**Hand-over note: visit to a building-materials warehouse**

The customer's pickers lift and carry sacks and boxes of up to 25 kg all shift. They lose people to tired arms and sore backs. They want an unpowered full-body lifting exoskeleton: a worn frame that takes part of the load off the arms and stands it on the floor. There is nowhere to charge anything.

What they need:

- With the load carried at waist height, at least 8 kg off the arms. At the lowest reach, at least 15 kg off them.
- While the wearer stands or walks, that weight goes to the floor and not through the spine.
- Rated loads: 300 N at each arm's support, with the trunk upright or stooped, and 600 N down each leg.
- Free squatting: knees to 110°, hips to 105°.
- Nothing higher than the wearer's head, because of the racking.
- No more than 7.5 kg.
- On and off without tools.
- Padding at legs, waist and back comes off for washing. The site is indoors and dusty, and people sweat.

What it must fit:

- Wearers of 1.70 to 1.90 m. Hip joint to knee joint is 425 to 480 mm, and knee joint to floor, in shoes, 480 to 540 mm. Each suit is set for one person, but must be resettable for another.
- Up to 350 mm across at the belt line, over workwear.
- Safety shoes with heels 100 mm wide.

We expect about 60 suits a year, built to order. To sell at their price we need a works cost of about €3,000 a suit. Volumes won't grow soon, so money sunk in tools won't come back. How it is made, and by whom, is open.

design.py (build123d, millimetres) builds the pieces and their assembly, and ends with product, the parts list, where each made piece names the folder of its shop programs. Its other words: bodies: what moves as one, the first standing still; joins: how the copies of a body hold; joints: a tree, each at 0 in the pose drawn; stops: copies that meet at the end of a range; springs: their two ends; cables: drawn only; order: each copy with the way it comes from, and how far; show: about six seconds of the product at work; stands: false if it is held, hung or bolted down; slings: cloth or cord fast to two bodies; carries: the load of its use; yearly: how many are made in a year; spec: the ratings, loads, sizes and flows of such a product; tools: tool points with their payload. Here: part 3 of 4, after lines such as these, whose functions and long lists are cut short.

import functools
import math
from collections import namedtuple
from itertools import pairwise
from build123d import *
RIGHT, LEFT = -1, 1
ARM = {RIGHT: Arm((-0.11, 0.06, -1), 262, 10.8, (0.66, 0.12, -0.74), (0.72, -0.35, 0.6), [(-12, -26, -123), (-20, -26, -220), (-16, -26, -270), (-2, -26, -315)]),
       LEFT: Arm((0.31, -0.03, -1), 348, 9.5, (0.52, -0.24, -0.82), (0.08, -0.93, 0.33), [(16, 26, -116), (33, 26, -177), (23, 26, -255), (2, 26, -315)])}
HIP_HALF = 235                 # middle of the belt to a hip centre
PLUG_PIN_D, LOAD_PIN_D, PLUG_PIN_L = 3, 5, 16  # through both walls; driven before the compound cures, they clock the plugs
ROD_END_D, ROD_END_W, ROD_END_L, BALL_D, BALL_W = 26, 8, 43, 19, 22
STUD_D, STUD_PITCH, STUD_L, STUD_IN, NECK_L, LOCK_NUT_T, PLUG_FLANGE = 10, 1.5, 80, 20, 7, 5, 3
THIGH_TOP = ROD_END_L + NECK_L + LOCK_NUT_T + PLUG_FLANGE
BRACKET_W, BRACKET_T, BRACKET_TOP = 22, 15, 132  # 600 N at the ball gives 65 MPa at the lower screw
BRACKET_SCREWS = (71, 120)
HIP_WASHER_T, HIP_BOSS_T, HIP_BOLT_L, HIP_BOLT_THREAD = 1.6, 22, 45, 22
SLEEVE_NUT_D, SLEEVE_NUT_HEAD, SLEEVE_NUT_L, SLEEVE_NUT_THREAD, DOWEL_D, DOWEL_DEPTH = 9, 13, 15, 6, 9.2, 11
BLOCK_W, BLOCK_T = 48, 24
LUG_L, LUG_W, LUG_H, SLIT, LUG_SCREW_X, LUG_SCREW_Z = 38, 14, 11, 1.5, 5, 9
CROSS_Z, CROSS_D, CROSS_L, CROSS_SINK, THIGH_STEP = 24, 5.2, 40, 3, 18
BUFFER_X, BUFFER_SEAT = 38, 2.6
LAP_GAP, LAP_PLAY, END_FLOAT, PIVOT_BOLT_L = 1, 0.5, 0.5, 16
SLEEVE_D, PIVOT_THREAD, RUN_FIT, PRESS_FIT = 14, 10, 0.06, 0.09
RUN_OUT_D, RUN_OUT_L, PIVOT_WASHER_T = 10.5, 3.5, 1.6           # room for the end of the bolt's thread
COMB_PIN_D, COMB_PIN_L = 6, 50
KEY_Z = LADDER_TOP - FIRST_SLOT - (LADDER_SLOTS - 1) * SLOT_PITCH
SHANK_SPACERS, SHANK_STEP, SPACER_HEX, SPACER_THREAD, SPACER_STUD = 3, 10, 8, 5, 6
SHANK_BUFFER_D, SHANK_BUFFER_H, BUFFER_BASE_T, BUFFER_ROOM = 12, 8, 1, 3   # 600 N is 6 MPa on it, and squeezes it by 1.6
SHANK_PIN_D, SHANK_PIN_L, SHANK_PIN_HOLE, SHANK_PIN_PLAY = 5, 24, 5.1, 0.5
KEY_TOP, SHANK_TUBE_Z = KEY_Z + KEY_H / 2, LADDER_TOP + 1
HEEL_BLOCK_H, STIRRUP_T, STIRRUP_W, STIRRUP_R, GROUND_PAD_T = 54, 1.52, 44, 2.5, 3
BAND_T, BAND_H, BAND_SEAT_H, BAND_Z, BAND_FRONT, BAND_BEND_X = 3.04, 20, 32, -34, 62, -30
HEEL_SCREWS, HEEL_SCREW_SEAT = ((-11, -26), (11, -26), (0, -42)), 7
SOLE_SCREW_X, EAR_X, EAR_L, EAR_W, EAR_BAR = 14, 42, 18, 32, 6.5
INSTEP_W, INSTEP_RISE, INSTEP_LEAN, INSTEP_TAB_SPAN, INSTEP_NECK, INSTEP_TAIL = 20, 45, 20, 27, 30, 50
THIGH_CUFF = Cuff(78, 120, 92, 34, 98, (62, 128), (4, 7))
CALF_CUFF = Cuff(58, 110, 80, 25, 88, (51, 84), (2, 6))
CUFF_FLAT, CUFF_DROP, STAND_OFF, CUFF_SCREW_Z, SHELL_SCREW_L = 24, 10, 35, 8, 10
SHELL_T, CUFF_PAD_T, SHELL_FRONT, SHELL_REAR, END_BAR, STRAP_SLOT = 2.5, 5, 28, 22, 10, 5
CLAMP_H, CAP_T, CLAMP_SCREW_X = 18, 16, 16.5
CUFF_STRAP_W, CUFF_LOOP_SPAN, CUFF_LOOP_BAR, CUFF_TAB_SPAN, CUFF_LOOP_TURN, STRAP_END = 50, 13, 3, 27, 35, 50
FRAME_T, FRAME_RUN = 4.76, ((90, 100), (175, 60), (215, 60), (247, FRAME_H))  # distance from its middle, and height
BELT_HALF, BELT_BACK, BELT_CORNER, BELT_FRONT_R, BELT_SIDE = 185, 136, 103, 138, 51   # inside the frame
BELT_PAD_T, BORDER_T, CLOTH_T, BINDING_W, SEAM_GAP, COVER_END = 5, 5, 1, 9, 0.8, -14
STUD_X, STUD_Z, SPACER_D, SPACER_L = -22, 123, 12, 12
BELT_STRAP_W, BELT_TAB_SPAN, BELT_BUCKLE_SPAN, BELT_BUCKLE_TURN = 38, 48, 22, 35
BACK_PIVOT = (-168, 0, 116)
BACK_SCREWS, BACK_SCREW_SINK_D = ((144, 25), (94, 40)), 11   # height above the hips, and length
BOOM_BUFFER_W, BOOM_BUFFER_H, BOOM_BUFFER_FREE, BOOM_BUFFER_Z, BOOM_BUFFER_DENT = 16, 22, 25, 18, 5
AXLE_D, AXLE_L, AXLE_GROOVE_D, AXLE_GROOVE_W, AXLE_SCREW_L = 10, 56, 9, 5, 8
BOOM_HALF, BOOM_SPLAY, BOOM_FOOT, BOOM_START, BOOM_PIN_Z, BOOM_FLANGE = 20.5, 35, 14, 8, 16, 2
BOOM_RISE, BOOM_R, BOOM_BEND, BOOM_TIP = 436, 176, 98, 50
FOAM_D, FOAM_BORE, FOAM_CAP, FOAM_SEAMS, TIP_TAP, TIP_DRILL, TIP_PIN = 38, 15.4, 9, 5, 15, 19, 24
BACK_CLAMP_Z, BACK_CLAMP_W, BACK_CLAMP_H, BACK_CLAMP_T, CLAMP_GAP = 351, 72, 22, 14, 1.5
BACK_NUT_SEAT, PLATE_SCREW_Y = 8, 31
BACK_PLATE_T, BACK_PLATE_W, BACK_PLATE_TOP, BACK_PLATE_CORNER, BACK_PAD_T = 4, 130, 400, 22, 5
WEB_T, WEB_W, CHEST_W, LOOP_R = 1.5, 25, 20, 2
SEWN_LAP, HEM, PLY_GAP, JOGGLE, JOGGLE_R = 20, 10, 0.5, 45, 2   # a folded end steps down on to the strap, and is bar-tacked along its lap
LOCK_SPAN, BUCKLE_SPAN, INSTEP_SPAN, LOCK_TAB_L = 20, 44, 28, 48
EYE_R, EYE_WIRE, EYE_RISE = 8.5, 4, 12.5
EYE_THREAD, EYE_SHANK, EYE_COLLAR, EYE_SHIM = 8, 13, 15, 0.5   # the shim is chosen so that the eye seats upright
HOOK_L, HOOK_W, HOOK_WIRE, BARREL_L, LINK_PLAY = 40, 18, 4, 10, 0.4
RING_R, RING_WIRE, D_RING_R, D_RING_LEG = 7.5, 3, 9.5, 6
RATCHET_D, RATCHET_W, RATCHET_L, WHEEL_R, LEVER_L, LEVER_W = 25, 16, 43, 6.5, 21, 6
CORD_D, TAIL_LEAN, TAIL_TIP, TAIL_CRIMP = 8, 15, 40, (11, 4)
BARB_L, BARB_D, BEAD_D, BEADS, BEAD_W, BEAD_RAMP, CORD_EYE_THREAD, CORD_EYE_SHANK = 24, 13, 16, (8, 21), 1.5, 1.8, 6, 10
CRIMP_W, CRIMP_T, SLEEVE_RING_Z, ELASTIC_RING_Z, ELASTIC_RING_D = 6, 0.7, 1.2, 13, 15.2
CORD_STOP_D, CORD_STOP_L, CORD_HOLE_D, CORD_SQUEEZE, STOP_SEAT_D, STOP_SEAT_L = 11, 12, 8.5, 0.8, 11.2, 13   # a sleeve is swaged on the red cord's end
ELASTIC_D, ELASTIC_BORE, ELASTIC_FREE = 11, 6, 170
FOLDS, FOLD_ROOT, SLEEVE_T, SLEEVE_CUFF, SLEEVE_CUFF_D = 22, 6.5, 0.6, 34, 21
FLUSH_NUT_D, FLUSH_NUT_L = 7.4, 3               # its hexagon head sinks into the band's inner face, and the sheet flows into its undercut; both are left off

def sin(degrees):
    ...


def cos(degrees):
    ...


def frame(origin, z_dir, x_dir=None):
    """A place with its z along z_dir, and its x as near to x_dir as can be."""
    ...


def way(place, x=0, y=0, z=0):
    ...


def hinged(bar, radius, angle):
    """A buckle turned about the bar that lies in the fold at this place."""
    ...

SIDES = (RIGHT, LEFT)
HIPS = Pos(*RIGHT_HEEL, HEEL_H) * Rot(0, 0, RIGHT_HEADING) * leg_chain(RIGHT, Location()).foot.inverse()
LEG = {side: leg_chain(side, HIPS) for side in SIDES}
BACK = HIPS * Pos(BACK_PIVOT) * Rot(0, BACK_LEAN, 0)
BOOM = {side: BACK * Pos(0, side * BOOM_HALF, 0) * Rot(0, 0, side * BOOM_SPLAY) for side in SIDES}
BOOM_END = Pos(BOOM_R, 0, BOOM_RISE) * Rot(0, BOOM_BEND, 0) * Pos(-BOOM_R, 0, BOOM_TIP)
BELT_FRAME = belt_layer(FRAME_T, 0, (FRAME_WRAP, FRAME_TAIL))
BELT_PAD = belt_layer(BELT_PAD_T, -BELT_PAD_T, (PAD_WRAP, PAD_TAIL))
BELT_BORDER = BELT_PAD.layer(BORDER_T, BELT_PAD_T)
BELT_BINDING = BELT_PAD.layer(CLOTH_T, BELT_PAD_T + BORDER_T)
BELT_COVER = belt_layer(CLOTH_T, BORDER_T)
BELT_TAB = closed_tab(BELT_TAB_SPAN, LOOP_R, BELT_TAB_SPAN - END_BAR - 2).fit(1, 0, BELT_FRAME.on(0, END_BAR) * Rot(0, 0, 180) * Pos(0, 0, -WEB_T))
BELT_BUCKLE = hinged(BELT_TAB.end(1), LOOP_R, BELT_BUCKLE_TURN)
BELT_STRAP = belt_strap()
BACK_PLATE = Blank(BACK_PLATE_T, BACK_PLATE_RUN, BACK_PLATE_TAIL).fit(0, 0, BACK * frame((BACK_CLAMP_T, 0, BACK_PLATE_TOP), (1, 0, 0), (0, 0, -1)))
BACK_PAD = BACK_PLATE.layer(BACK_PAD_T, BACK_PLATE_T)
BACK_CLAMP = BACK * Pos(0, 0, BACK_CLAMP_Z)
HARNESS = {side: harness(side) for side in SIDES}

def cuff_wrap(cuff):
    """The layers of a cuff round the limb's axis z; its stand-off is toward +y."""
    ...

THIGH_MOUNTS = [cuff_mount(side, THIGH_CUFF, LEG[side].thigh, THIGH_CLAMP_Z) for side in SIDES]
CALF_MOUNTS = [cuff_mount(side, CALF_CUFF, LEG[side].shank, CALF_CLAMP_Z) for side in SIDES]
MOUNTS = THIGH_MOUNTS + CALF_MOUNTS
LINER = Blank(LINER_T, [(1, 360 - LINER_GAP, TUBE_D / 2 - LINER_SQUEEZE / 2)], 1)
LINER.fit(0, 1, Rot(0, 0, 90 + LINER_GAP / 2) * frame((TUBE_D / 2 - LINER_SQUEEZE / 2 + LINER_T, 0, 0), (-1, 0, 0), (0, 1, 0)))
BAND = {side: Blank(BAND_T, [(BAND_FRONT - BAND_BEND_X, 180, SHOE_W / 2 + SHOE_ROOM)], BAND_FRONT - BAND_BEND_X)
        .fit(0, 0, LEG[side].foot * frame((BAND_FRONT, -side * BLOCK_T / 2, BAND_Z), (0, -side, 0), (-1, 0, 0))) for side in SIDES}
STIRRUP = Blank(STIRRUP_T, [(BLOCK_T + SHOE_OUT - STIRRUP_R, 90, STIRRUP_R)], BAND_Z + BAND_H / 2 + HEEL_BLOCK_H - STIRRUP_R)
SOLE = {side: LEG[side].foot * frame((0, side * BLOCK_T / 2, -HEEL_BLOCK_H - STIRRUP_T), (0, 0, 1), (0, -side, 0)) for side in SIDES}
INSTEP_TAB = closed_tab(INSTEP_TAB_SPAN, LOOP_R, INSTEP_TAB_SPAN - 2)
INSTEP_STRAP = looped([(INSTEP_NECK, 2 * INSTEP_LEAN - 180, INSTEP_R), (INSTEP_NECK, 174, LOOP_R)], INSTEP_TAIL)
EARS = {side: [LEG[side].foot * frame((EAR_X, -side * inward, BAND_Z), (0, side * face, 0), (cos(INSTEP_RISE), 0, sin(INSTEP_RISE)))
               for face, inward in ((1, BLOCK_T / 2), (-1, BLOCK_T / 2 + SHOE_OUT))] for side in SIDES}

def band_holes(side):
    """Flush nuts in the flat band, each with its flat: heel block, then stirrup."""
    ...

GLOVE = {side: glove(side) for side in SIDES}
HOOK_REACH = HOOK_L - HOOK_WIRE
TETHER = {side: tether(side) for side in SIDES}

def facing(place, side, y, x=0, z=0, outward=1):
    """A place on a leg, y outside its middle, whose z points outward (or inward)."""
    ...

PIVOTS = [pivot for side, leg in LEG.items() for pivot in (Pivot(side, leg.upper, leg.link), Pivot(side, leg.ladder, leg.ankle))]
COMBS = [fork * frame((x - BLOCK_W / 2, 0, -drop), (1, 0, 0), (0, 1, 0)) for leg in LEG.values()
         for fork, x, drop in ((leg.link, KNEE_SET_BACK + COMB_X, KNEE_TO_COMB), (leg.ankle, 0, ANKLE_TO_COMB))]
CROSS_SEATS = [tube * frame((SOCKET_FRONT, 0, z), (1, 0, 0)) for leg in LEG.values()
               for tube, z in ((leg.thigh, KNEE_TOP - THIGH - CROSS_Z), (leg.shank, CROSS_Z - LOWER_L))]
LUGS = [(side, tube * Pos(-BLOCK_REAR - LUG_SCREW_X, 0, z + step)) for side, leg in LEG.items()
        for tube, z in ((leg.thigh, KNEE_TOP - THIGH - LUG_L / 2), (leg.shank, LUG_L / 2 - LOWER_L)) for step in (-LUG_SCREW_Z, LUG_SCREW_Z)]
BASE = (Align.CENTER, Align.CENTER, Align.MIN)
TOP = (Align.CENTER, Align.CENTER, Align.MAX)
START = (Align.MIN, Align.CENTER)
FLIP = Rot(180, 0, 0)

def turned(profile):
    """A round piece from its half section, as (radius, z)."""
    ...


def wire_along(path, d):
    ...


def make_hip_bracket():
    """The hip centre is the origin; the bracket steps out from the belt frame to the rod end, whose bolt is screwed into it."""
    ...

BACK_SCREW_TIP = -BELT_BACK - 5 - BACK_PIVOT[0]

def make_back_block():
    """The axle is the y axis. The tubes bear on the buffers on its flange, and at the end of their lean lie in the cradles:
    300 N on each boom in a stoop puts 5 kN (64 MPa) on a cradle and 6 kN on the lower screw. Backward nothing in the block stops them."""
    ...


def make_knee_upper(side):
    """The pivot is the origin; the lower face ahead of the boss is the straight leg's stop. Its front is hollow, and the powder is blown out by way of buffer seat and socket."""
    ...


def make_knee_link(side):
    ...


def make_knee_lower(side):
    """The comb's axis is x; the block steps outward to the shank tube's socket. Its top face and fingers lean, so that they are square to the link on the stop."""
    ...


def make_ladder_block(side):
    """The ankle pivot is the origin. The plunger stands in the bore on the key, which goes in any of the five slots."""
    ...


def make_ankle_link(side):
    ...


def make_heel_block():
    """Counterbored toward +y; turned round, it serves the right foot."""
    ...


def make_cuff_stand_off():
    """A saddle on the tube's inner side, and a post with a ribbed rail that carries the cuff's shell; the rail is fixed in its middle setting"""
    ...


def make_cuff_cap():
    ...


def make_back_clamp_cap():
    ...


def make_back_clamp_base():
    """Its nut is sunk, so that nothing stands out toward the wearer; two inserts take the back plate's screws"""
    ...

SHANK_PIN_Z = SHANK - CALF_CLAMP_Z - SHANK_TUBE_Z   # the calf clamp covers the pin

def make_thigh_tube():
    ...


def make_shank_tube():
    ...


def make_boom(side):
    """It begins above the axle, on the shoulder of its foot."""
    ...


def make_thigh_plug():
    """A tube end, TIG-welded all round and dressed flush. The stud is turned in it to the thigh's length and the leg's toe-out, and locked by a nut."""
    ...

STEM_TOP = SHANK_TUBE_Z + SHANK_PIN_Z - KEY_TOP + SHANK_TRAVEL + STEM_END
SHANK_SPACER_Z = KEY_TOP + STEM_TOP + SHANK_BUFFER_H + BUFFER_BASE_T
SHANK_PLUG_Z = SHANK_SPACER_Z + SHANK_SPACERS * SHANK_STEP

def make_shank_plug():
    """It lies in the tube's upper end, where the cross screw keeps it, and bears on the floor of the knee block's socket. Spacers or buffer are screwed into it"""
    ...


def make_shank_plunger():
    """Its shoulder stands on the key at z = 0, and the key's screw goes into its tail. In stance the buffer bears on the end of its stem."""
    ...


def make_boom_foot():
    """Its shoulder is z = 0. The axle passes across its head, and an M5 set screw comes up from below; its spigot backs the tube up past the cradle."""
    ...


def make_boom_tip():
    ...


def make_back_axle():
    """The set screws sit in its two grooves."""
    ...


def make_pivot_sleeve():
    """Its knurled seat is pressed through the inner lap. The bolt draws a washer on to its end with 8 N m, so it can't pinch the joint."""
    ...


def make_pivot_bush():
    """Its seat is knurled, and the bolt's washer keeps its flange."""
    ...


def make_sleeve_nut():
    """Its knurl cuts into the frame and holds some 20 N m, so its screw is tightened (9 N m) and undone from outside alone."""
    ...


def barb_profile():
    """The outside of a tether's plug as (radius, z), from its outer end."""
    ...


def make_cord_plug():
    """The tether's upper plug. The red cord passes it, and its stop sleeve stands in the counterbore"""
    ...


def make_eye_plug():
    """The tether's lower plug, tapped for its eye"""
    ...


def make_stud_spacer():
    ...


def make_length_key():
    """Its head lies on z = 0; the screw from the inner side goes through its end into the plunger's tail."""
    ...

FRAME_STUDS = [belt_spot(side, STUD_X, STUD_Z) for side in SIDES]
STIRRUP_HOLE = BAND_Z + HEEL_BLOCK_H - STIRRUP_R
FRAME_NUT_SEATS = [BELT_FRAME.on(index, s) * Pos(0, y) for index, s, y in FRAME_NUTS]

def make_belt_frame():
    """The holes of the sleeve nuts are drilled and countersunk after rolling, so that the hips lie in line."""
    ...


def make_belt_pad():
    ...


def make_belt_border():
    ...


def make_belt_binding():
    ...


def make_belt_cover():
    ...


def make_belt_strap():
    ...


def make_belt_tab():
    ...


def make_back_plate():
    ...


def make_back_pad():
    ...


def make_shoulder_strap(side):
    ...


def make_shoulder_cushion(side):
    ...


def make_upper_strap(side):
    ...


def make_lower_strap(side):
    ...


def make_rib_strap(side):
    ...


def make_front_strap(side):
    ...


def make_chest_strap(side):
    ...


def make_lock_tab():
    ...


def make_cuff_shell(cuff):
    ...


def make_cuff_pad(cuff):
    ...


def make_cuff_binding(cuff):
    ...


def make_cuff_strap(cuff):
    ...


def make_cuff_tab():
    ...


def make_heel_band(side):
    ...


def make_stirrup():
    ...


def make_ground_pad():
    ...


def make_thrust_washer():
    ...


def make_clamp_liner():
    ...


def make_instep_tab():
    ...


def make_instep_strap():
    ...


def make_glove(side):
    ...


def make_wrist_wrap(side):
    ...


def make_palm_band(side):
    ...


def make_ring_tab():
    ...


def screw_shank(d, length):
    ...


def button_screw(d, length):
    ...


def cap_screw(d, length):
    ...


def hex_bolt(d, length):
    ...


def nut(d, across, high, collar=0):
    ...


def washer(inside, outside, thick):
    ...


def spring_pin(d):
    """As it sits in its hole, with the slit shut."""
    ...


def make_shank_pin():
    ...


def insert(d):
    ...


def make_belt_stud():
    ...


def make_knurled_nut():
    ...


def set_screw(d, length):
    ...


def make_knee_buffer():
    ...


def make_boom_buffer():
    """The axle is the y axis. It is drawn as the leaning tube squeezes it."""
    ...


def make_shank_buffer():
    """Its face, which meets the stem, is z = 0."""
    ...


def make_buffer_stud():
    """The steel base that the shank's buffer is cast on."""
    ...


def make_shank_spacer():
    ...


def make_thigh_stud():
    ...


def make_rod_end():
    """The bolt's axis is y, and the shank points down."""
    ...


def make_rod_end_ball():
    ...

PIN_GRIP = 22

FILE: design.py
def make_lock_pin():
    """The shank of a ball-lock pin, with its button and its two balls; z = 0 is the handle's shoulder."""
    r, tip = (COMB_PIN_D - RUN_FIT) / 2, COMB_PIN_L + 7
    with BuildPart() as piece:
        add(turned([(0, -PIN_GRIP - 8), (r, -PIN_GRIP - 8), (r, -PIN_GRIP), (r - 1, -PIN_GRIP), (r - 1, -4), (r, -4), (r, tip - 1), (r - 1, tip), (0, tip)]))
        with Locations(*((x, 0, COMB_PIN_L + 1.1) for x in (1 - r, r - 1))):
            Sphere(1.5)
    return piece.part


def make_lock_pin_handle():
    r = (COMB_PIN_D - RUN_FIT) / 2
    return turned([(r, 0), (r, -4), (r - 1, -4), (r - 1, -PIN_GRIP), (r, -PIN_GRIP), (r, -PIN_GRIP - 3), (13, -PIN_GRIP - 3), (13, -PIN_GRIP - 1), (5, 2 - PIN_GRIP), (5, 0)])


def make_eye_bolt():
    with BuildPart() as piece:
        add(turned([(0, 3.5), (3, 3.5), (EYE_COLLAR / 2, 1.5), (EYE_COLLAR / 2, 0), *screw_shank(EYE_THREAD, EYE_SHANK)]))
        with Locations((0, 0, EYE_RISE)):
            Torus(EYE_R, EYE_WIRE / 2, rotation=(90, 0, 0))
    return piece.part


HOOK_R, HOOK_NOSE = (HOOK_W - HOOK_WIRE) / 2, 15


def make_snap_hook():
    """It hangs from the origin, open toward +x."""
    with BuildLine(Plane.XZ) as path:
        CenterArc((0, -HOOK_R), HOOK_R, HOOK_NOSE, 180 - HOOK_NOSE)
        Line((-HOOK_R, -HOOK_R), (-HOOK_R, HOOK_R - HOOK_REACH))
        CenterArc((0, HOOK_R - HOOK_REACH), HOOK_R, 180, 180 - HOOK_NOSE)
    return wire_along(path.wire(), HOOK_WIRE)


def make_hook_gate():
    """A snap hook's hinged and sprung gate, as one leaf"""
    with BuildPart() as piece:
        with Locations((HOOK_R * cos(HOOK_NOSE), 0, -HOOK_REACH / 2)):
            Box(0.8, HOOK_WIRE, HOOK_REACH - 2 * HOOK_R * (1 - sin(HOOK_NOSE)) + 0.4)
        add(make_snap_hook(), mode=Mode.SUBTRACT)
    return piece.part


def make_hook_barrel():
    """The nut that locks an upper hook's gate."""
    with BuildPart() as piece:
        add(Pos(HOOK_R * cos(HOOK_NOSE), 0, -(HOOK_REACH + BARREL_L) / 2) * nut(HOOK_WIRE + 0.1, 6, BARREL_L))
    return piece.part


RATCHET_Z = -2 * RING_R - RATCHET_D / 2
TAIL_MOUTH = Pos(0, WHEEL_R, RATCHET_Z) * Rot(TAIL_LEAN, 0, 0) * Pos(0, WHEEL_R, -RATCHET_D / 2 - 1)


def cord_path():
    """In the ratchet's frame: up out of the plug, over the wheel, and down to where the tail begins."""
    with BuildLine(Plane.YZ, mode=Mode.PRIVATE) as path:
        Line((0, -RATCHET_L - BARB_L), (0, RATCHET_Z))
        arc = JernArc((0, RATCHET_Z), (0, 1), WHEEL_R, TAIL_LEAN - 180)
        Line(arc @ 1, (TAIL_MOUTH.position.Y, TAIL_MOUTH.position.Z))
    return path.wire()


def make_rope_ratchet():
    """It hangs by its eye from the origin. The red cord runs over its toothed wheel, and the lever on its cheek lifts the pawl; drawn as one body"""
    cheek = -RATCHET_W / 2
    with BuildPart() as piece:
        with Locations((0, WHEEL_R, RATCHET_Z)):
            Cylinder(RATCHET_D / 2, RATCHET_W, rotation=(0, 90, 0))
            fillet(piece.edges().filter_by(GeomType.CIRCLE), 2.5)
            Cylinder(4, RATCHET_W + 4, rotation=(0, 90, 0))
        with Locations((0, WHEEL_R / 4, -2 * RING_R + RING_WIRE / 2)):
            Cone(RATCHET_W / 2 - 1, 3.5, RATCHET_D / 2 - 2, align=TOP)
        with Locations((0, 0, -RING_R)):
            Torus(RING_R, RING_WIRE / 2, rotation=(0, 90, 0))
        with BuildSketch(Plane((cheek, WHEEL_R, RATCHET_Z), x_dir=(-1, 0, 0), z_dir=(0, 1, 0))):
            Polygon((1, 0), (2.5, 0), (6, LEVER_L - 3), (4, LEVER_L), (1, LEVER_L), (1, LEVER_L - 1.5), (3.2, LEVER_L - 1.5), (4.4, LEVER_L - 3.3), align=None)
        extrude(amount=LEVER_W / 2, both=True)
        add(wire_along(cord_path(), CORD_D - 0.2), mode=Mode.SUBTRACT)
    return piece.part


def make_red_cord():
    """Its loaded part, which the wheel's groove pinches; the tail goes on from it as a cable."""
    return wire_along(cord_path(), CORD_D)


def make_cord_eye():
    """An eye screw; its collar bears on z = 0."""
    with BuildPart() as piece:
        add(turned([(0, -2), (4, -2), (5, -1), (5, 0), *((r, -z) for r, z in screw_shank(CORD_EYE_THREAD, CORD_EYE_SHANK))]))
        with Locations((0, 0, -RING_R - RING_WIRE / 2)):
            Torus(RING_R, RING_WIRE / 2 - 0.05, rotation=(0, 90, 0))
    return piece.part


def make_elastic(side):
    """The latex tube as it is stretched, and so thinned. Each end is pushed over a plug's inner bead, and a ring squeezes its wall by a quarter behind it; pull wedges it tighter."""
    length, squares = ARM[side].sleeve, (ELASTIC_D ** 2 - ELASTIC_BORE ** 2) / 4
    thin = math.sqrt(ELASTIC_FREE / (length - 2 * BEADS[1]))
    over = lambda r: math.sqrt(r ** 2 + squares)
    inside = [*barb_profile()[5:], (thin * ELASTIC_BORE / 2, SLEEVE_CUFF - 4)]
    seat, ring, ring_end = over(BARB_D / 2), ELASTIC_RING_D / 2 + 0.1, ELASTIC_RING_Z + CRIMP_W
    outside = [(seat, inside[0][1]), (seat, ELASTIC_RING_Z), (ring, ELASTIC_RING_Z), (ring, ring_end), (seat, ring_end), (over(BEAD_D / 2), BEADS[1] - 0.5),
               (over(BEAD_D / 2), BEADS[1] + BEAD_W + 0.5), (thin * ELASTIC_D / 2, SLEEVE_CUFF - 3)]
    both_ends = lambda half: [*((r, -z) for r, z in half), *((r, z - length) for r, z in half[::-1])]
    return turned(both_ends(inside) + both_ends(outside)[::-1])


# One fold: the share of its pitch and of its depth, and the way that the cloth's inner face lies from there
FOLD = ((0, 0, 0.7), (0.14, 0.7, 1), (0.32, 1, 0.5), (0.58, 1, -0.5), (0.76, 0.7, -1), (0.9, 0, -0.7))


def make_tether_sleeve(side):
    """A cloth tube 635 long, gathered into puffy folds; drawn out flat, it ends the tether's reach before the elastic is overstretched.
    Each end is turned in round a ring, which is crimped on the plug through the cloth; pull draws the ring against the bead, and pinches the hem there."""
    length, neck, seat = ARM[side].sleeve, SLEEVE_CUFF_D / 2, BARB_D / 2
    pitch = (length - 2 * SLEEVE_CUFF) / FOLDS
    hem = turned([(neck, BARB_L), (neck - SLEEVE_T, BARB_L), (neck - SLEEVE_T, 2), (neck - 2, SLEEVE_T), (seat + SLEEVE_T, SLEEVE_T), (seat + SLEEVE_T, BEADS[0] - SLEEVE_T),
                  (neck - 1.5, BEADS[0] - SLEEVE_T), (neck - 1.5, BEADS[0]), (seat, BEADS[0]), (seat, 0), (neck - 1.7, 0), (neck, 1.7)])
    rings = [(BARB_L, neck, 0)]
    for i in range(FOLDS):
        depth = ARM[side].fold + 2 * sin(137 * i)
        rings += [(SLEEVE_CUFF + (i + share) * pitch, FOLD_ROOT + rise * depth, inward) for share, rise, inward in FOLD]
    rings += [(length - BARB_L, neck, 0)]
    with BuildPart() as piece:
        for wall, mode in ((0, Mode.ADD), (SLEEVE_T, Mode.SUBTRACT)):
            for along, radius, inward in rings:
                turn, sway = 360 * along / length, max(0, min(1, (min(along, length - along) - SLEEVE_CUFF) / SLEEVE_CUFF))
                puff = sway * (radius - FOLD_ROOT) / 5
                with BuildSketch(Pos(puff * sin(7 * turn), puff * cos(5 * turn), -along - wall * inward) * Rot(sway * 14 * sin(3 * turn), sway * 10 * cos(4 * turn), 0)):
                    Circle(radius - wall)
            loft(ruled=True, mode=mode)
        add([FLIP * hem, Pos(0, 0, -length) * hem])
    return piece.part


def make_d_ring():
    """Its straight bar lies along y."""
    with BuildSketch(mode=Mode.PRIVATE) as shape:
        Rectangle(D_RING_LEG, 2 * D_RING_R, align=START)
        with Locations((D_RING_LEG, 0)):
            Circle(D_RING_R)
        Rectangle(2 * D_RING_R, 2 * D_RING_R, align=(Align.MAX, Align.CENTER), mode=Mode.SUBTRACT)
        fillet(shape.vertices().group_by(Axis.X)[0], 2.2)
    return wire_along(shape.wire(), RING_WIRE)


def make_cuff_loop():
    with BuildSketch(mode=Mode.PRIVATE) as shape:
        RectangleRounded(CUFF_LOOP_SPAN, CUFF_STRAP_W + 7, 3, align=START)
    return wire_along(shape.wire(), CUFF_LOOP_BAR - 0.1)

@functools.cache
def ladder_lock(width, span, release=False):
    """Two rails with the bars that the webbing is folded round; a side-release buckle is drawn shut, as one body"""
    middle = WEB_T + LOOP_R
    with BuildPart() as piece:
        with BuildSketch(Plane.XZ):
            with Locations((span / 2, middle)):
                SlotCenterToCenter(span + 2, 6)
        extrude(amount=width / 2 + 4, both=True)
        Box(4 * span, width + 2, 4 * middle, mode=Mode.SUBTRACT)
        with Locations((0, 0, middle), (span, 0, middle)):
            Cylinder(LOOP_R - 0.05, width + 4, rotation=(90, 0, 0))
        with BuildSketch(Plane.XY.offset(1)):
            with Locations((span / 2, 0)):
                RectangleRounded(span - 12, width + (11 if release else 4), 2)
            if release:
                with Locations(*((span / 2, y * (width / 2 + 5.5)) for y in (-1, 1))):
                    Circle(span / 6, mode=Mode.SUBTRACT)
        extrude(amount=8 if release else 5)
    return piece.part


def make_slider():
    """It takes two plies."""
    plies = 2 * WEB_T + PLY_GAP
    with BuildPart() as piece:
        with Locations((0, 0, plies / 2)):
            Box(16, WEB_W + 8, plies + 4)
            fillet(piece.edges().filter_by(Axis.Z), 3)
            Box(20, WEB_W + 1, plies, mode=Mode.SUBTRACT)
            Box(8, WEB_W + 1, 10, mode=Mode.SUBTRACT)
    return piece.part


def make_boom_sleeve():
    """A foam tube in a cloth cover with cross seams, drawn in at both ends."""
    def cap(length):
        with BuildPart() as end:
            Cylinder(FOAM_D / 2, length, align=BASE)
            fillet(end.edges().sort_by(Axis.Z)[-1], FOAM_CAP - 1)
            Hole(FOAM_BORE / 2)
        return end.part

    with BuildPart() as piece:
        with BuildSketch(Plane.XY.offset(BOOM_RISE)):
            Circle(FOAM_D / 2)
            Circle(FOAM_BORE / 2, mode=Mode.SUBTRACT)
        revolve(axis=Axis((BOOM_R, 0, BOOM_RISE), (0, 1, 0)), revolution_arc=BOOM_BEND)
        add(Pos(0, 0, BOOM_RISE) * Rot(0, 180, 0) * cap(FOAM_CAP))
        add(BOOM_END * Pos(0, 0, -BOOM_TIP) * cap(BOOM_TIP + BOOM_FLANGE))
        with Locations(*(Pos(BOOM_R, 0, BOOM_RISE) * Rot(0, BOOM_BEND * (i + 0.7) / FOAM_SEAMS, 0) * Pos(-BOOM_R, 0, 0) for i in range(FOAM_SEAMS))):
            Torus(FOAM_D / 2 + 1, 2, mode=Mode.SUBTRACT)
    return piece.part


# ---- Places of the small parts
HIP = {side: HIPS * Pos(0, side * HIP_HALF, 0) * Rot(0, 0, 90 - 90 * side) for side in SIDES}
HIP_BOSS = HIP_HALF - BALL_W / 2 - HIP_WASHER_T
THIGH_TUBE = {side: LEG[side].thigh * Pos(0, 0, -THIGH_TOP) for side in SIDES}
SHANK_TUBE = {side: LEG[side].ladder * Pos(0, 0, SHANK_TUBE_Z) for side in SIDES}
BACK_BLOCK = HIPS * Pos(BACK_PIVOT)
BOOM_BUFFERS = {side: BACK_BLOCK * Pos(0, side * BOOM_HALF, 0) for side in SIDES}
STUDS = [BELT_FRAME.on(index, s) * Pos(0, y) for index, s, y in FRAME_STUDS]
BAND_NUT_SEATS = [BAND[side].on(index, s) * Pos(0, y, BAND_T - FLUSH_NUT_L) for side in SIDES for index, s, y in band_holes(side)]
BAND_SEATS = [SOLE[side] * STIRRUP.on(1, STIRRUP_HOLE) * FLIP for side in SIDES]
INSTEP_TABS = [ear * Pos(EAR_L / 2 - EAR_BAR, 0, -BAND_T - WEB_T) * INSTEP_TAB.on(1).inverse() for side in SIDES for ear in EARS[side]]
INSTEP_LOCKS = [hinged(tab * INSTEP_TAB.end(1), LOOP_R, INSTEP_LEAN) for tab in INSTEP_TABS]
CAP_SCREWS = [mount.clamp * frame((x, CAP_T, 0), (0, 1, 0)) for mount in MOUNTS for x in (-CLAMP_SCREW_X, CLAMP_SCREW_X)]
SHELL_SEATS = [mount.clamp * frame((0, -STAND_OFF, z - CUFF_DROP), (0, -1, 0)) for mount in MOUNTS for z in (-CUFF_SCREW_Z, CUFF_SCREW_Z)]
PLATE_SEATS = [BACK_CLAMP * frame((BACK_CLAMP_T, side * PLATE_SCREW_Y, 0), (1, 0, 0)) for side in SIDES]
HOOKS = [hook for side in SIDES for hook in (TETHER[side].top_hook, TETHER[side].hook)]
TETHER_ENDS = [end for t in TETHER.values() for end in (t.sleeve * FLIP, t.cord_eye)]
FRONT_BUCKLE = HARNESS[LEFT].front.end(-4)
CHEST_LOCK = HARNESS[LEFT].chest.on(1) * Rot(0, 0, 180)
WASHER = {4: (4.3, 9, 0.8), 5: (5.3, 15, 1.2), 8: (8.4, 16, HIP_WASHER_T), 10: (10.5, 18, PIVOT_WASHER_T)}

if __name__ == "__main__":
    right, left = LEG[RIGHT], LEG[LEFT]
    hip_bracket, rod_end, ball, thigh_plug, thigh_tube = make_hip_bracket(), make_rod_end(), make_rod_end_ball(), make_thigh_plug(), make_thigh_tube()
    shank_tube, plunger, key, cross_screw, buffer = make_shank_tube(), make_shank_plunger(), make_length_key(), set_screw(5, CROSS_L), make_knee_buffer()
    sleeve, bush, thrust_washer, pivot_bolt = make_pivot_sleeve(), make_pivot_bush(), make_thrust_washer(), hex_bolt(PIVOT_THREAD, PIVOT_BOLT_L)
    lock_pin, pin_handle, heel_block, stirrup, ground_pad = make_lock_pin(), make_lock_pin_handle(), make_heel_block(), make_stirrup(), make_ground_pad()
    instep_tab, instep_strap, lock_tab, slider = make_instep_tab(), make_instep_strap(), make_lock_tab(), make_slider()
    stand_off, cuff_cap, cuff_tab, cuff_loop = make_cuff_stand_off(), make_cuff_cap(), make_cuff_tab(), make_cuff_loop()
    shells, pads, bindings, straps = ({cuff: make(cuff) for cuff in (THIGH_CUFF, CALF_CUFF)} for make in (make_cuff_shell, make_cuff_pad, make_cuff_binding, make_cuff_strap))
    stud, spacer, knurled_nut, sleeve_nut, hip_bolt = make_belt_stud(), make_stud_spacer(), make_knurled_nut(), make_sleeve_nut(), hex_bolt(8, HIP_BOLT_L)
    boom_foot, boom_tip, boom_sleeve, eye_bolt = make_boom_foot(), make_boom_tip(), make_boom_sleeve(), make_eye_bolt()
    hook, gate, ratchet, cord_eye, ring_tab, d_ring = make_snap_hook(), make_hook_gate(), make_rope_ratchet(), make_cord_eye(), make_ring_tab(), make_d_ring()
    plug_pin, load_pin, axle_screw, boom_buffer = spring_pin(PLUG_PIN_D), spring_pin(LOAD_PIN_D), set_screw(5, AXLE_SCREW_L), make_boom_buffer()
    shank_pin, shank_plug, shank_spacer, shank_buffer, buffer_stud = make_shank_pin(), make_shank_plug(), make_shank_spacer(), make_shank_buffer(), make_buffer_stud()
    thigh_stud, red_cord, cord_plug, eye_plug = make_thigh_stud(), make_red_cord(), make_cord_plug(), make_eye_plug()
    cord_stop = washer(CORD_D - CORD_SQUEEZE, CORD_STOP_D, CORD_STOP_L)
    sleeve_ring, elastic_ring = (washer(d, d + 2 * CRIMP_T, CRIMP_W) for d in (BARB_D + 2 * SLEEVE_T - 0.2, ELASTIC_RING_D))
    liner, barrel, flush_nut, shim = make_clamp_liner(), make_hook_barrel(), washer(4, FLUSH_NUT_D, FLUSH_NUT_L), washer(EYE_THREAD + 0.1, 14, EYE_SHIM)
    nuts = {4: nut(4, 7, 3.2), 6: nut(6, 10, 5.2, 1.8), 10: nut(STUD_D, 16, LOCK_NUT_T)}
    washers = {d: washer(*sizes) for d, sizes in WASHER.items()}
    inserts = {d: insert(d) for d in (4, 5)}

    assembly = Compound(children=[
        *[leg.foot * Rot(0, 0, 90 - 90 * side) * heel_block for side, leg in LEG.items()],  # Heel block
        BAND[RIGHT].place * make_heel_band(RIGHT),  # Right heel band-1
        BAND[LEFT].place * make_heel_band(LEFT),  # Left heel band-1
        *[seat * flush_nut for seat in BAND_NUT_SEATS],  # Band nut
        *[facing(leg.foot, side, BLOCK_T / 2 - HEEL_SCREW_SEAT, x, z) * cap_screw(4, 20) for side, leg in LEG.items() for x, z in HEEL_SCREWS],  # Heel screw
        *[SOLE[side] * stirrup for side in SIDES],  # Stirrup
        *[SOLE[side] * Pos(0, 0, -GROUND_PAD_T) * ground_pad for side in SIDES],  # Ground pad
        *[leg.foot * Pos(x, 0, -HEEL_BLOCK_H) * FLIP * inserts[4] for leg in LEG.values() for x in (-SOLE_SCREW_X, SOLE_SCREW_X)],  # Sole insert
        *[leg.foot * Pos(x, 0, -HEEL_BLOCK_H - STIRRUP_T) * FLIP * button_screw(4, 8) for leg in LEG.values() for x in (-SOLE_SCREW_X, SOLE_SCREW_X)],  # Sole screw
        *[seat * washers[4] for seat in BAND_SEATS],  # Band washer
        *[seat * Pos(0, 0, WASHER[4][2]) * button_screw(4, 6) for seat in BAND_SEATS],  # Band screw
        *[place * instep_tab for place in INSTEP_TABS],  # Instep tab
        *[place * ladder_lock(INSTEP_W, INSTEP_SPAN, True) for place in INSTEP_LOCKS[::2]],  # Instep buckle
        *[place * ladder_lock(INSTEP_W, INSTEP_SPAN) for place in INSTEP_LOCKS[1::2]],  # Instep ladder lock
        *[place * Pos(INSTEP_SPAN, 0, 0) * INSTEP_STRAP.on(-3).inverse() * instep_strap for place in INSTEP_LOCKS[::2]],  # Instep strap

        right.ankle * make_ankle_link(RIGHT),  # Right ankle link-1
        left.ankle * make_ankle_link(LEFT),  # Left ankle link-1
        right.ladder * make_ladder_block(RIGHT),  # Right ladder block-1
        left.ladder * make_ladder_block(LEFT),  # Left ladder block-1
        *[facing(leg.ladder, side, BLOCK_T / 2, z=KEY_Z, outward=-1) * key for side, leg in LEG.items()],  # Length key
        *[facing(leg.ladder, side, -BLOCK_T / 2, z=KEY_Z, outward=-1) * washers[5] for side, leg in LEG.items()],  # Key washer
        *[facing(leg.ladder, side, -BLOCK_T / 2 - WASHER[5][2], z=KEY_Z, outward=-1) * button_screw(5, 16) for side, leg in LEG.items()],  # Key screw
        *[SHANK_TUBE[side] * shank_tube for side in SIDES],  # Shank tube
        *[leg.ladder * Pos(0, 0, KEY_TOP) * plunger for leg in LEG.values()],  # Shank plunger
        *[SHANK_TUBE[side] * frame((0, -SHANK_PIN_L / 2, SHANK_PIN_Z), (0, 1, 0)) * shank_pin for side in SIDES],  # Shank pin
        *[leg.ladder * Pos(0, 0, KEY_TOP + STEM_TOP) * shank_buffer for leg in LEG.values()],  # Shank buffer
        *[leg.ladder * Pos(0, 0, SHANK_SPACER_Z - BUFFER_BASE_T) * buffer_stud for leg in LEG.values()],  # Buffer stud
        *[leg.ladder * Pos(0, 0, SHANK_SPACER_Z + i * SHANK_STEP) * shank_spacer for leg in LEG.values() for i in range(SHANK_SPACERS)],  # Shank spacer
        *[leg.ladder * Pos(0, 0, SHANK_PLUG_Z) * shank_plug for leg in LEG.values()],  # Shank plug
        right.lower * make_knee_lower(RIGHT),  # Right lower knee block-1
        left.lower * make_knee_lower(LEFT),  # Left lower knee block-1
        right.link * make_knee_link(RIGHT),  # Right knee link-1
        left.link * make_knee_link(LEFT),  # Left knee link-1
        right.upper * make_knee_upper(RIGHT),  # Right upper knee block-1
        left.upper * make_knee_upper(LEFT),  # Left upper knee block-1
        *[leg.upper * Pos(BUFFER_X, 0, BUFFER_SEAT) * buffer for leg in LEG.values()],  # Knee buffer
        *[facing(place, side, LUG_W / 2) * button_screw(4, 14) for side, place in LUGS],  # Clamp screw
        *[facing(place, side, -LUG_W / 2) * Rot(0, 0, 30) * nuts[4] for side, place in LUGS],  # Clamp nut
        *[seat * inserts[5] for seat in CROSS_SEATS],  # Cross insert
        *[seat * cross_screw for seat in CROSS_SEATS],  # Cross screw
        *[facing(p.upper, p.side, -BLOCK_T / 2) * sleeve for p in PIVOTS],  # Pivot sleeve
        *[facing(p.upper, p.side, -LAP_GAP / 2) * thrust_washer for p in PIVOTS],  # Thrust washer
        *[facing(p.lower, p.side, LAP_GAP / 2) * bush for p in PIVOTS],  # Pivot bush
        *[facing(p.upper, p.side, BLOCK_T / 2 + END_FLOAT) * washers[10] for p in PIVOTS],  # Pivot washer
        *[facing(p.upper, p.side, BLOCK_T / 2 + END_FLOAT + PIVOT_WASHER_T) * pivot_bolt for p in PIVOTS],  # Pivot bolt
        *[place * lock_pin for place in COMBS],  # Lock pin
        *[place * pin_handle for place in COMBS],  # Lock pin handle
        *[THIGH_TUBE[side] * thigh_tube for side in SIDES],  # Thigh tube
        *[THIGH_TUBE[side] * FLIP * thigh_plug for side in SIDES],  # Thigh plug
        *[leg.rod_end * Pos(0, 0, STUD_IN - ROD_END_L) * thigh_stud for leg in LEG.values()],  # Thigh stud
        *[THIGH_TUBE[side] * Pos(0, 0, PLUG_FLANGE) * nuts[10] for side in SIDES],  # Rod end nut
        *[leg.rod_end * rod_end for leg in LEG.values()],  # Rod end

        *[mount.clamp * LINER.place * liner for mount in MOUNTS],  # Clamp liner
        *[mount.clamp * stand_off for mount in MOUNTS],  # Cuff stand-off
        *[mount.clamp * cuff_cap for mount in MOUNTS],  # Cuff cap
        *[place * Pos(0, 0, -CAP_T) * inserts[5] for place in CAP_SCREWS],  # Cap insert
        *[place * button_screw(5, 25) for place in CAP_SCREWS],  # Cap screw
        *[seat * inserts[4] for seat in SHELL_SEATS],  # Shell insert
        *[seat * Pos(0, 0, SHELL_T) * button_screw(4, SHELL_SCREW_L) for seat in SHELL_SEATS],  # Shell screw
        *[mount.middle * cuff_wrap(THIGH_CUFF).shell.place * shells[THIGH_CUFF] for mount in THIGH_MOUNTS],  # Thigh shell
        *[mount.middle * cuff_wrap(THIGH_CUFF).pad.place * pads[THIGH_CUFF] for mount in THIGH_MOUNTS],  # Thigh pad
        *[mount.middle * cuff_wrap(THIGH_CUFF).binding.place * bindings[THIGH_CUFF] for mount in THIGH_MOUNTS],  # Thigh binding
        *[mount.middle * cuff_wrap(THIGH_CUFF).strap.place * straps[THIGH_CUFF] for mount in THIGH_MOUNTS],  # Thigh strap
        *[mount.middle * cuff_wrap(CALF_CUFF).shell.place * shells[CALF_CUFF] for mount in CALF_MOUNTS],  # Calf shell
        *[mount.middle * cuff_wrap(CALF_CUFF).pad.place * pads[CALF_CUFF] for mount in CALF_MOUNTS],  # Calf pad
        *[mount.middle * cuff_wrap(CALF_CUFF).binding.place * bindings[CALF_CUFF] for mount in CALF_MOUNTS],  # Calf binding
        *[mount.middle * cuff_wrap(CALF_CUFF).strap.place * straps[CALF_CUFF] for mount in CALF_MOUNTS],  # Calf strap
        *[mount.middle * cuff_wrap(mount.cuff).tab.place * cuff_tab for mount in MOUNTS],  # Cuff tab
        *[mount.middle * cuff_wrap(mount.cuff).loop * cuff_loop for mount in MOUNTS],  # Cuff loop

        BELT_FRAME.place * make_belt_frame(),  # Belt frame-1
        *[seat * Pos(0, 0, (DOWEL_D - SLEEVE_NUT_D) / 2) * sleeve_nut for seat in FRAME_NUT_SEATS],  # Frame nut
        BELT_PAD.place * make_belt_pad(),  # Belt pad-1
        BELT_BORDER.place * make_belt_border(),  # Belt border-1
        BELT_BINDING.place * make_belt_binding(),  # Belt binding-1
        BELT_COVER.place * make_belt_cover(),  # Belt cover-1
        BELT_TAB.place * make_belt_tab(),  # Belt tab-1
        BELT_BUCKLE * ladder_lock(BELT_STRAP_W, BELT_BUCKLE_SPAN),  # Belt buckle-1
        BELT_STRAP.place * make_belt_strap(),  # Belt strap-1
        *[place * stud for place in STUDS],  # Belt stud
        *[place * Pos(0, 0, BORDER_T + CLOTH_T) * spacer for place in STUDS],  # Stud spacer
        *[place * Pos(0, 0, BORDER_T + CLOTH_T + SPACER_L) * knurled_nut for place in STUDS],  # Knurled nut
        *[HIP[side] * hip_bracket for side in SIDES],  # Hip bracket
        *[facing(HIPS, side, BELT_HALF + FRAME_T + BRACKET_T, z=z) * button_screw(6, 16) for side in SIDES for z in BRACKET_SCREWS],  # Bracket screw
        *[facing(HIPS, side, HIP_HALF) * ball for side in SIDES],  # Rod end ball
        *[facing(HIPS, side, HIP_HALF + BALL_W / 2) * hip_bolt for side in SIDES],  # Hip bolt
        *[facing(HIPS, side, HIP_BOSS) * washers[8] for side in SIDES],  # Hip washer
        BACK_BLOCK * make_back_block(),  # Back block-1
        BACK_BLOCK * frame((BACK_SCREW_TIP - BACK_SCREWS[0][1], 0, BACK_SCREWS[0][0] - BACK_PIVOT[2]), (-1, 0, 0)) * button_screw(6, BACK_SCREWS[0][1]),  # Upper block screw-1
        BACK_BLOCK * frame((BACK_SCREW_TIP - BACK_SCREWS[1][1], 0, BACK_SCREWS[1][0] - BACK_PIVOT[2]), (-1, 0, 0)) * button_screw(6, BACK_SCREWS[1][1]),  # Lower block screw-1
        *[place * boom_buffer for place in BOOM_BUFFERS.values()],  # Boom buffer

        BACK * Rot(90, 0, 0) * make_back_axle(),  # Back axle-1
        BOOM[RIGHT] * make_boom(RIGHT),  # Right boom-1
        BOOM[LEFT] * make_boom(LEFT),  # Left boom-1
        *[BACK * Pos(0, side * BOOM_HALF, BOOM_START) * boom_foot for side in SIDES],  # Boom foot
        *[BACK * frame((0, side * BOOM_HALF - PLUG_PIN_L / 2, BOOM_PIN_Z), (0, 1, 0)) * load_pin for side in SIDES],  # Foot pin
        *[BACK * Pos(0, side * BOOM_HALF, -AXLE_GROOVE_D / 2 - AXLE_SCREW_L) * FLIP * axle_screw for side in SIDES],  # Set screw
        *[BOOM[side] * BOOM_END * FLIP * boom_tip for side in SIDES],  # Boom tip
        *[BOOM[side] * BOOM_END * frame((0, -PLUG_PIN_L / 2, -TIP_PIN), (0, 1, 0)) * plug_pin for side in SIDES],  # Tip pin
        *[BOOM[side] * boom_sleeve for side in SIDES],  # Boom sleeve
        *[TETHER[side].eye * FLIP * shim for side in SIDES],  # Eye shim
        *[TETHER[side].eye * eye_bolt for side in SIDES],  # Eye bolt
        BACK_CLAMP * make_back_clamp_base(),  # Back clamp base-1
        BACK_CLAMP * make_back_clamp_cap(),  # Back clamp cap-1
        BACK_CLAMP * frame((-BACK_CLAMP_T, 0, 0), (-1, 0, 0)) * button_screw(6, 30),  # Back clamp screw-1
        BACK_CLAMP * frame((BACK_CLAMP_T - BACK_NUT_SEAT, 0, 0), (1, 0, 0), (0, 1, 0)) * nuts[6],  # Back clamp nut-1
        *[seat * inserts[4] for seat in PLATE_SEATS],  # Plate insert
        *[seat * Pos(0, 0, BACK_PLATE_T) * button_screw(4, 10) for seat in PLATE_SEATS],  # Plate screw
        BACK_PLATE.place * make_back_plate(),  # Back plate-1
        BACK_PAD.place * make_back_pad(),  # Back pad-1

        HARNESS[RIGHT].upper.place * make_upper_strap(RIGHT),  # Right upper strap-1
        HARNESS[LEFT].upper.place * make_upper_strap(LEFT),  # Left upper strap-1
        HARNESS[RIGHT].shoulder.place * make_shoulder_strap(RIGHT),  # Right shoulder strap-1
        HARNESS[LEFT].shoulder.place * make_shoulder_strap(LEFT),  # Left shoulder strap-1
        HARNESS[RIGHT].cushion.place * make_shoulder_cushion(RIGHT),  # Right shoulder cushion-1
        HARNESS[LEFT].cushion.place * make_shoulder_cushion(LEFT),  # Left shoulder cushion-1
        HARNESS[RIGHT].lower.place * make_lower_strap(RIGHT),  # Right lower strap-1
        HARNESS[LEFT].lower.place * make_lower_strap(LEFT),  # Left lower strap-1
        HARNESS[RIGHT].rib.place * make_rib_strap(RIGHT),  # Right rib strap-1
        HARNESS[LEFT].rib.place * make_rib_strap(LEFT),  # Left rib strap-1
        HARNESS[RIGHT].front.place * make_front_strap(RIGHT),  # Right front strap-1
        HARNESS[LEFT].front.place * make_front_strap(LEFT),  # Left front strap-1
        HARNESS[RIGHT].chest.place * make_chest_strap(RIGHT),  # Right chest strap-1
        HARNESS[LEFT].chest.place * make_chest_strap(LEFT),  # Left chest strap-1
        *[place * lock_tab for h in HARNESS.values() for place in (h.top_tab, h.end_tab)],  # Lock tab
        *[place * ladder_lock(WEB_W, LOCK_SPAN) for h in HARNESS.values() for place in (h.top_lock, h.end_lock, h.rib_lock)],  # Ladder lock
        *[place * slider for h in HARNESS.values() for place in h.sliders],  # Slider
        FRONT_BUCKLE * ladder_lock(WEB_W, BUCKLE_SPAN, True),  # Front buckle-1
        CHEST_LOCK * ladder_lock(CHEST_W, BUCKLE_SPAN, True),  # Chest buckle-1

        *[place * hook for place in HOOKS],  # Snap hook
        *[place * gate for place in HOOKS],  # Hook gate
        *[t.top_hook * barrel for t in TETHER.values()],  # Hook barrel
        *[t.ratchet * ratchet for t in TETHER.values()],  # Rope ratchet
        *[t.ratchet * red_cord for t in TETHER.values()],  # Red cord
        *[end * Pos(0, 0, BARB_L - STOP_SEAT_L) * cord_stop for end in TETHER_ENDS[::2]],  # Cord stop
        *[end * cord_plug for end in TETHER_ENDS[::2]],  # Cord plug
        *[end * eye_plug for end in TETHER_ENDS[1::2]],  # Eye plug
        *[end * Pos(0, 0, ELASTIC_RING_Z) * elastic_ring for end in TETHER_ENDS],  # Elastic ring
        *[end * Pos(0, 0, SLEEVE_RING_Z) * sleeve_ring for end in TETHER_ENDS],  # Sleeve ring
        TETHER[RIGHT].sleeve * make_elastic(RIGHT),  # Right elastic-1
        TETHER[LEFT].sleeve * make_elastic(LEFT),  # Left elastic-1
        TETHER[RIGHT].sleeve * make_tether_sleeve(RIGHT),  # Right tether sleeve-1
        TETHER[LEFT].sleeve * make_tether_sleeve(LEFT),  # Left tether sleeve-1
        *[t.cord_eye * cord_eye for t in TETHER.values()],  # Cord eye
        TETHER[RIGHT].hand * GLOVE[RIGHT].body.place * make_glove(RIGHT),  # Right glove-1
        TETHER[LEFT].hand * GLOVE[LEFT].body.place * make_glove(LEFT),  # Left glove-1
        TETHER[RIGHT].hand * GLOVE[RIGHT].wrap.place * make_wrist_wrap(RIGHT),  # Right wrist wrap-1
        TETHER[LEFT].hand * GLOVE[LEFT].wrap.place * make_wrist_wrap(LEFT),  # Left wrist wrap-1
        TETHER[RIGHT].hand * GLOVE[RIGHT].wrap.place * make_palm_band(RIGHT),  # Right palm band-1
        TETHER[LEFT].hand * GLOVE[LEFT].wrap.place * make_palm_band(LEFT),  # Left palm band-1
        *[TETHER[side].hand * GLOVE[side].tab * ring_tab for side in SIDES],  # Ring tab
        *[TETHER[side].hand * GLOVE[side].ring * d_ring for side in SIDES],  # Glove ring
    ])


# ---- The product
WORD, NUMBER = {RIGHT: "Right", LEFT: "Left"}, {RIGHT: 1, LEFT: 2}
ALUMINIUM, SHEET, STAINLESS, ALLOY_STEEL = "aluminium 6061-T6", "aluminium 5052-H32", "stainless steel 304", "alloy steel 42CrMo4"
FRAME_PLATE, SOFT_ALUMINIUM, CARBON_STEEL = "aluminium 7075-T6", "aluminium 3003-H14", "steel C45"
BLACK_PRINT, BLACK_CLOTH, GREY_CLOTH, RED_CORD = "#1e1e20 plastic", "#151516 fabric", "#333338 fabric", "#c8141e fabric"


def made(material, finish, *names):
    """A name that starts with * is made once for each side."""
    names = [full for name in names for full in ([f"{word} {name[1:]}" for word in WORD.values()] if name[0] == "*" else [name])]
    return {name: {"folder": name.lower().replace(" ", "_").replace("-", "_"), "material": material, "finish": finish} for name in names}


def bought(name, material, finish, grams=None, **more):
    return {"bought": name, "material": material, "finish": finish} | ({"grams": grams} if grams else {}) | more


def thread(male, d, pitch, start, end):
    return {"threads": [{"male": male, "d": d, "pitch": pitch, "from": [0, 0, start], "to": [0, 0, end]}]}


def nth(name, n, each=1):
    """The copies of a piece that belong to the n-th foot, cuff or joint."""
    return [f"{name}-{i + 1}" for i in range(each * (n - 1), each * n)]


def each_of(n, *names):
    return [f"{name}-{n}" for name in names]


def own(side, *names):
    return [f"{WORD[side]} {name}-1" for name in names]


def body(side, name):
    return f"{WORD[side].lower()} {name}"


def xyz(vector):
    return [round(v, 5) for v in vector]


def put(names, place=None, x=0, y=0, z=0):
    """A step that comes from (x, y, z) in that place; without a place it is the first of its group."""
    step = {"put": [names] if isinstance(names, str) else names}
    return step | {"from": xyz(way(place, x, y, z)), "travel": Vector(x, y, z).length} if place else step


def laid(*names, how="threaded"):
    """Straps are threaded through their slots."""
    return [{"put": [name], "in_place": how} for name in names]

def sewn_round(tab, *names):
    """These are threaded on a tab while it is an open strip, and it is then sewn to a ring."""
    return [put(tab), *({"put": [name], "along": tab} for name in names)]


def group(name, steps, *arrival, **toward):
    return [{"group": name, "steps": steps}, put(f"@{name}", *arrival, **toward)]


pieces = {
    **made("PA12", BLACK_PRINT, "*upper knee block", "*knee link", "*lower knee block", "*ladder block", "*ankle link", "Heel block",
           "Cuff stand-off", "Cuff cap", "Back clamp base", "Back clamp cap"),
    **made(ALUMINIUM, "black anodised", "Hip bracket", "Back block"),
    **made(STAINLESS, "stainless steel", "Thigh tube", "Thigh plug", "Shank tube", "Pivot sleeve", "Stirrup"),
    **made(ALLOY_STEEL, "chrome", "*boom"),
    **made(ALLOY_STEEL, "zinc steel", "Back axle", "Boom foot"),
    **made(CARBON_STEEL, "zinc steel", "Frame nut"),
    **made(ALUMINIUM, "aluminium", "Shank plunger", "Shank plug", "Boom tip", "Stud spacer", "Length key", "Cord plug", "Eye plug"),
    **made("phosphor bronze", "bronze", "Pivot bush"),
    **made("acetal (POM)", "black plastic", "Thrust washer"),
    **made(FRAME_PLATE, "black paint", "Belt frame"),
    **made(SHEET, "black paint", "*heel band"),
    **made("ABS", "#0c0c0d plastic", "Thigh shell", "Calf shell"),
    **made("PP", "white plastic", "Back plate"),
    **made("rubber", "black rubber", "Ground pad", "Clamp liner"),
    # The pads are cut from foam that comes faced with cloth on both sides
    **made("foam", GREY_CLOTH, "Thigh pad", "Calf pad", "Belt border", "*shoulder cushion"),
    **made("foam", BLACK_CLOTH, "Belt pad", "Back pad"),
    **made("fabric", GREY_CLOTH, "Belt cover"),
    **made("fabric", BLACK_CLOTH, "Belt binding", "Belt tab", "Belt strap", "*shoulder strap", "*upper strap", "*lower strap", "*rib strap",
           "*front strap", "*chest strap", "Lock tab", "Thigh binding", "Thigh strap", "Calf binding", "Calf strap", "Cuff tab", "Instep tab", "Instep strap",
           "*glove", "*wrist wrap", "*palm band", "Ring tab"),
    # Every thread without a nylon-insert nut or a nylon patch goes together with medium thread locker, which is not listed as a join
    **{name: {"bought": size} for name, size in {
        "Set screw": "ISO4026 M5x8", "Cross screw": "ISO4026 M5x40", "Knee buffer": "FOOT 10x3",
        "Sole insert": "INSERT M4x8", "Cap insert": "INSERT M5x8", "Cross insert": "INSERT M5x8", "Shell insert": "INSERT M4x8", "Plate insert": "INSERT M4x8"}.items()},
    **{name: {"bought": size, "finish": "zinc steel"} for name, size in {
        "Heel screw": "ISO4762 M4x20", "Band washer": "ISO7089 M4", "Band screw": "ISO7380 M4x6", "Sole screw": "ISO7380 M4x8", "Key screw": "ISO7380 M5x16",
        "Clamp screw": "ISO7380 M4x14", "Clamp nut": "ISO4032 M4", "Pivot bolt": "ISO4017 M10x16", "Cap screw": "ISO7380 M5x25",
        "Belt stud": "STUD M5x30", "Knurled nut": "DIN466 M5", "Bracket screw": "ISO7380 M6x16", "Rod end nut": "ISO4035 M10",
        "Hip washer": "ISO7089 M8", "Upper block screw": "ISO7380 M6x25", "Lower block screw": "ISO7380 M6x40",
        "Back clamp screw": "ISO7380 M6x30", "Back clamp nut": "ISO7040 M6", "Plate screw": "ISO7380 M4x10"}.items()},
    # The shell screws go in dry, because liquid locker cracks the shells' ABS
    "Shell screw": bought("button head screw ISO 7380 M4 x 10, 10.9, with nylon locking patch DIN 267-28", ALLOY_STEEL, "zinc steel", **thread(True, 4, 0.7, 0, -SHELL_SCREW_L)),
    **{name: bought(f"spring pin ISO 8752 {d} x {PLUG_PIN_L}", "stainless spring steel 301", "stainless steel")
       for name, d in {"Tip pin": PLUG_PIN_D, "Foot pin": LOAD_PIN_D}.items()},
    "Shank pin": {"bought": f"ISO2338 {SHANK_PIN_D}x{SHANK_PIN_L}", "finish": "stainless steel"},
    "Shank spacer": bought("hexagon spacer M5 x 10, male and female", ALUMINIUM, "aluminium", threads=[
        *thread(False, SPACER_THREAD, 0.8, 0, SPACER_STUD + 1)["threads"], *thread(True, SPACER_THREAD, 0.8, SHANK_STEP, SHANK_STEP + SPACER_STUD)["threads"]]),
    "Shank buffer": bought("polyurethane buffer 12 x 8 with M5 stud, 90 Shore A", "TPU", "black rubber"),
    "Buffer stud": bought("polyurethane buffer 12 x 8 with M5 stud, 90 Shore A", CARBON_STEEL, "zinc steel", **thread(True, SPACER_THREAD, 0.8, BUFFER_BASE_T, BUFFER_BASE_T + SPACER_STUD)),
    "Boom buffer": bought(f"cellular polyurethane spring block {BOOM_BUFFER_W} x {BOOM_BUFFER_H}, free length {BOOM_BUFFER_FREE}, 650 kg/m3", "foam", "black rubber", 6),
    "Key washer": bought("wide washer ISO 7093 M5", STAINLESS, "stainless steel"),
    "Pivot washer": bought("small washer ISO 7092 M10", STAINLESS, "stainless steel"),
    "Eye shim": bought("shim washer DIN 988 8 x 14, 0.1 to 1.2 thick", STAINLESS, "stainless steel"),
    "Band nut": bought("flush clinch nut M4 for 3 mm sheet", STAINLESS, "stainless steel", **thread(False, 4, 0.7, 0, FLUSH_NUT_L)),
    "Thigh stud": bought("stud bolt DIN 976 M10 x 80, 10.9", ALLOY_STEEL, "zinc steel", **thread(True, STUD_D, STUD_PITCH, 0, -STUD_L)),
    "Hip bolt": bought("hexagon bolt ISO 4014 M8 x 45, 10.9", ALLOY_STEEL, "zinc steel", **thread(True, 8, 1.25, HIP_BOLT_THREAD - HIP_BOLT_L, -HIP_BOLT_L)),
    "Rod end": bought("rod end M10 female, wide-angle ball with bore 8", CARBON_STEEL, "zinc steel", **thread(False, STUD_D, STUD_PITCH, -ROD_END_L, STUD_IN - ROD_END_L)),
    "Rod end ball": bought("rod end M10 female, wide-angle ball with bore 8", STAINLESS, "stainless steel"),
    "Lock pin": bought("ball-lock pin 6 x 50", STAINLESS, "stainless steel"),
    "Lock pin handle": bought("ball-lock pin 6 x 50", "PA6", "black plastic"),
    "Eye bolt": bought("collar eye bolt M8, eye 13", STAINLESS, "stainless steel", **thread(True, EYE_THREAD, 1.25, 0, -EYE_SHANK)),
    "Snap hook": bought("snap hook 4 x 40 with sprung gate, 800 N", STAINLESS, "stainless steel"),
    "Hook gate": bought("snap hook 4 x 40 with sprung gate, 800 N", "stainless spring steel 301", "stainless steel", flexible=True),
    "Hook barrel": bought("snap hook 4 x 40 with sprung gate, 800 N", STAINLESS, "stainless steel"),
    "Rope ratchet": bought("rope ratchet for 8 mm cord, 650 N", "zinc", "chrome", 40),
    "Red cord": bought("braided polyester cord 8 mm", "fabric", RED_CORD),
    "Cord stop": bought("swaged stop sleeve for 8 mm cord", SOFT_ALUMINIUM, "aluminium"),
    "Elastic ring": bought(f"crimp ring 17 x {CRIMP_W}", SOFT_ALUMINIUM, "aluminium"),
    "Sleeve ring": bought(f"crimp ring 16 x {CRIMP_W}", SOFT_ALUMINIUM, "aluminium"),
    "Cord eye": bought("eye screw M6 x 10, eye 12", STAINLESS, "stainless steel", **thread(True, CORD_EYE_THREAD, 1, 0, CORD_EYE_SHANK)),
    **{f"{word} elastic": bought(f"latex tube {ELASTIC_D} x {ELASTIC_BORE} bore, free length {ELASTIC_FREE} between its plugs, 100 N at 250 % of stretch", "rubber NR", "black rubber")
       for word in WORD.values()},
    **{f"{word} tether sleeve": bought("nylon cloth tube 38 x 635, gathered on the elastic", "fabric", GREY_CLOTH) for word in WORD.values()},
    "Glove ring": bought("welded D-ring 16 x 3", STAINLESS, "stainless steel"),
    "Cuff loop": bought("rectangular loop for 50 mm webbing", "acetal (POM)", "black plastic"),
    "Belt buckle": bought("steel ladder buckle for 38 mm webbing", "zinc", "stainless steel", 45),
    "Ladder lock": bought("ladder lock for 25 mm webbing", "acetal (POM)", "black plastic"),
    "Instep ladder lock": bought("ladder lock for 20 mm webbing", "acetal (POM)", "black plastic"),
    "Instep buckle": bought("side-release buckle for 20 mm webbing, short", "acetal (POM)", "black plastic"),
    "Chest buckle": bought("side-release buckle for 20 mm webbing", "acetal (POM)", "black plastic"),
    "Front buckle": bought("side-release buckle for 25 mm webbing", "acetal (POM)", "black plastic"),
    "Slider": bought("slider for 25 mm webbing", "acetal (POM)", "black plastic"),
    "Boom sleeve": bought("foam tube 15 x 38 with cloth cover", "foam", GREY_CLOTH, 25),
}
bodies, joins, joints, stops, slings, springs, cables = {}, [], [], [], [], [], []


def join(how, first, *others):
    """Webbing that is given as sewn or tied to a buckle, loop, ring, slider,
    shell or plate goes round its bar, and is then sewn to itself or held by the buckle's friction"""
    joins.extend([first, other, how] for other in others)


def leg_joint(side, name, kind, upper, lower, place, axis, limits, drawn=0, ends=(), **more):
    """The suit stands on the right foot, so the right leg's joints lead upward and the left leg's downward.

    They are free."""
    on, moves = (link if link == "belt" else body(side, link) for link in (upper, lower)[::side])
    span = limits if kind == "ball" else [limit - drawn for limit in limits]
    joints.append({"name": body(side, name), "type": kind, "on": on, "moves": moves, "at": xyz(place.position), "axis": xyz(way(place, *axis) * side),
                   "range": span, "holds_by": "load", "lifted": True} | more)
    stops.extend({"joint": body(side, name), "at": at, "between": pair} for at, pair in zip(span, ends))
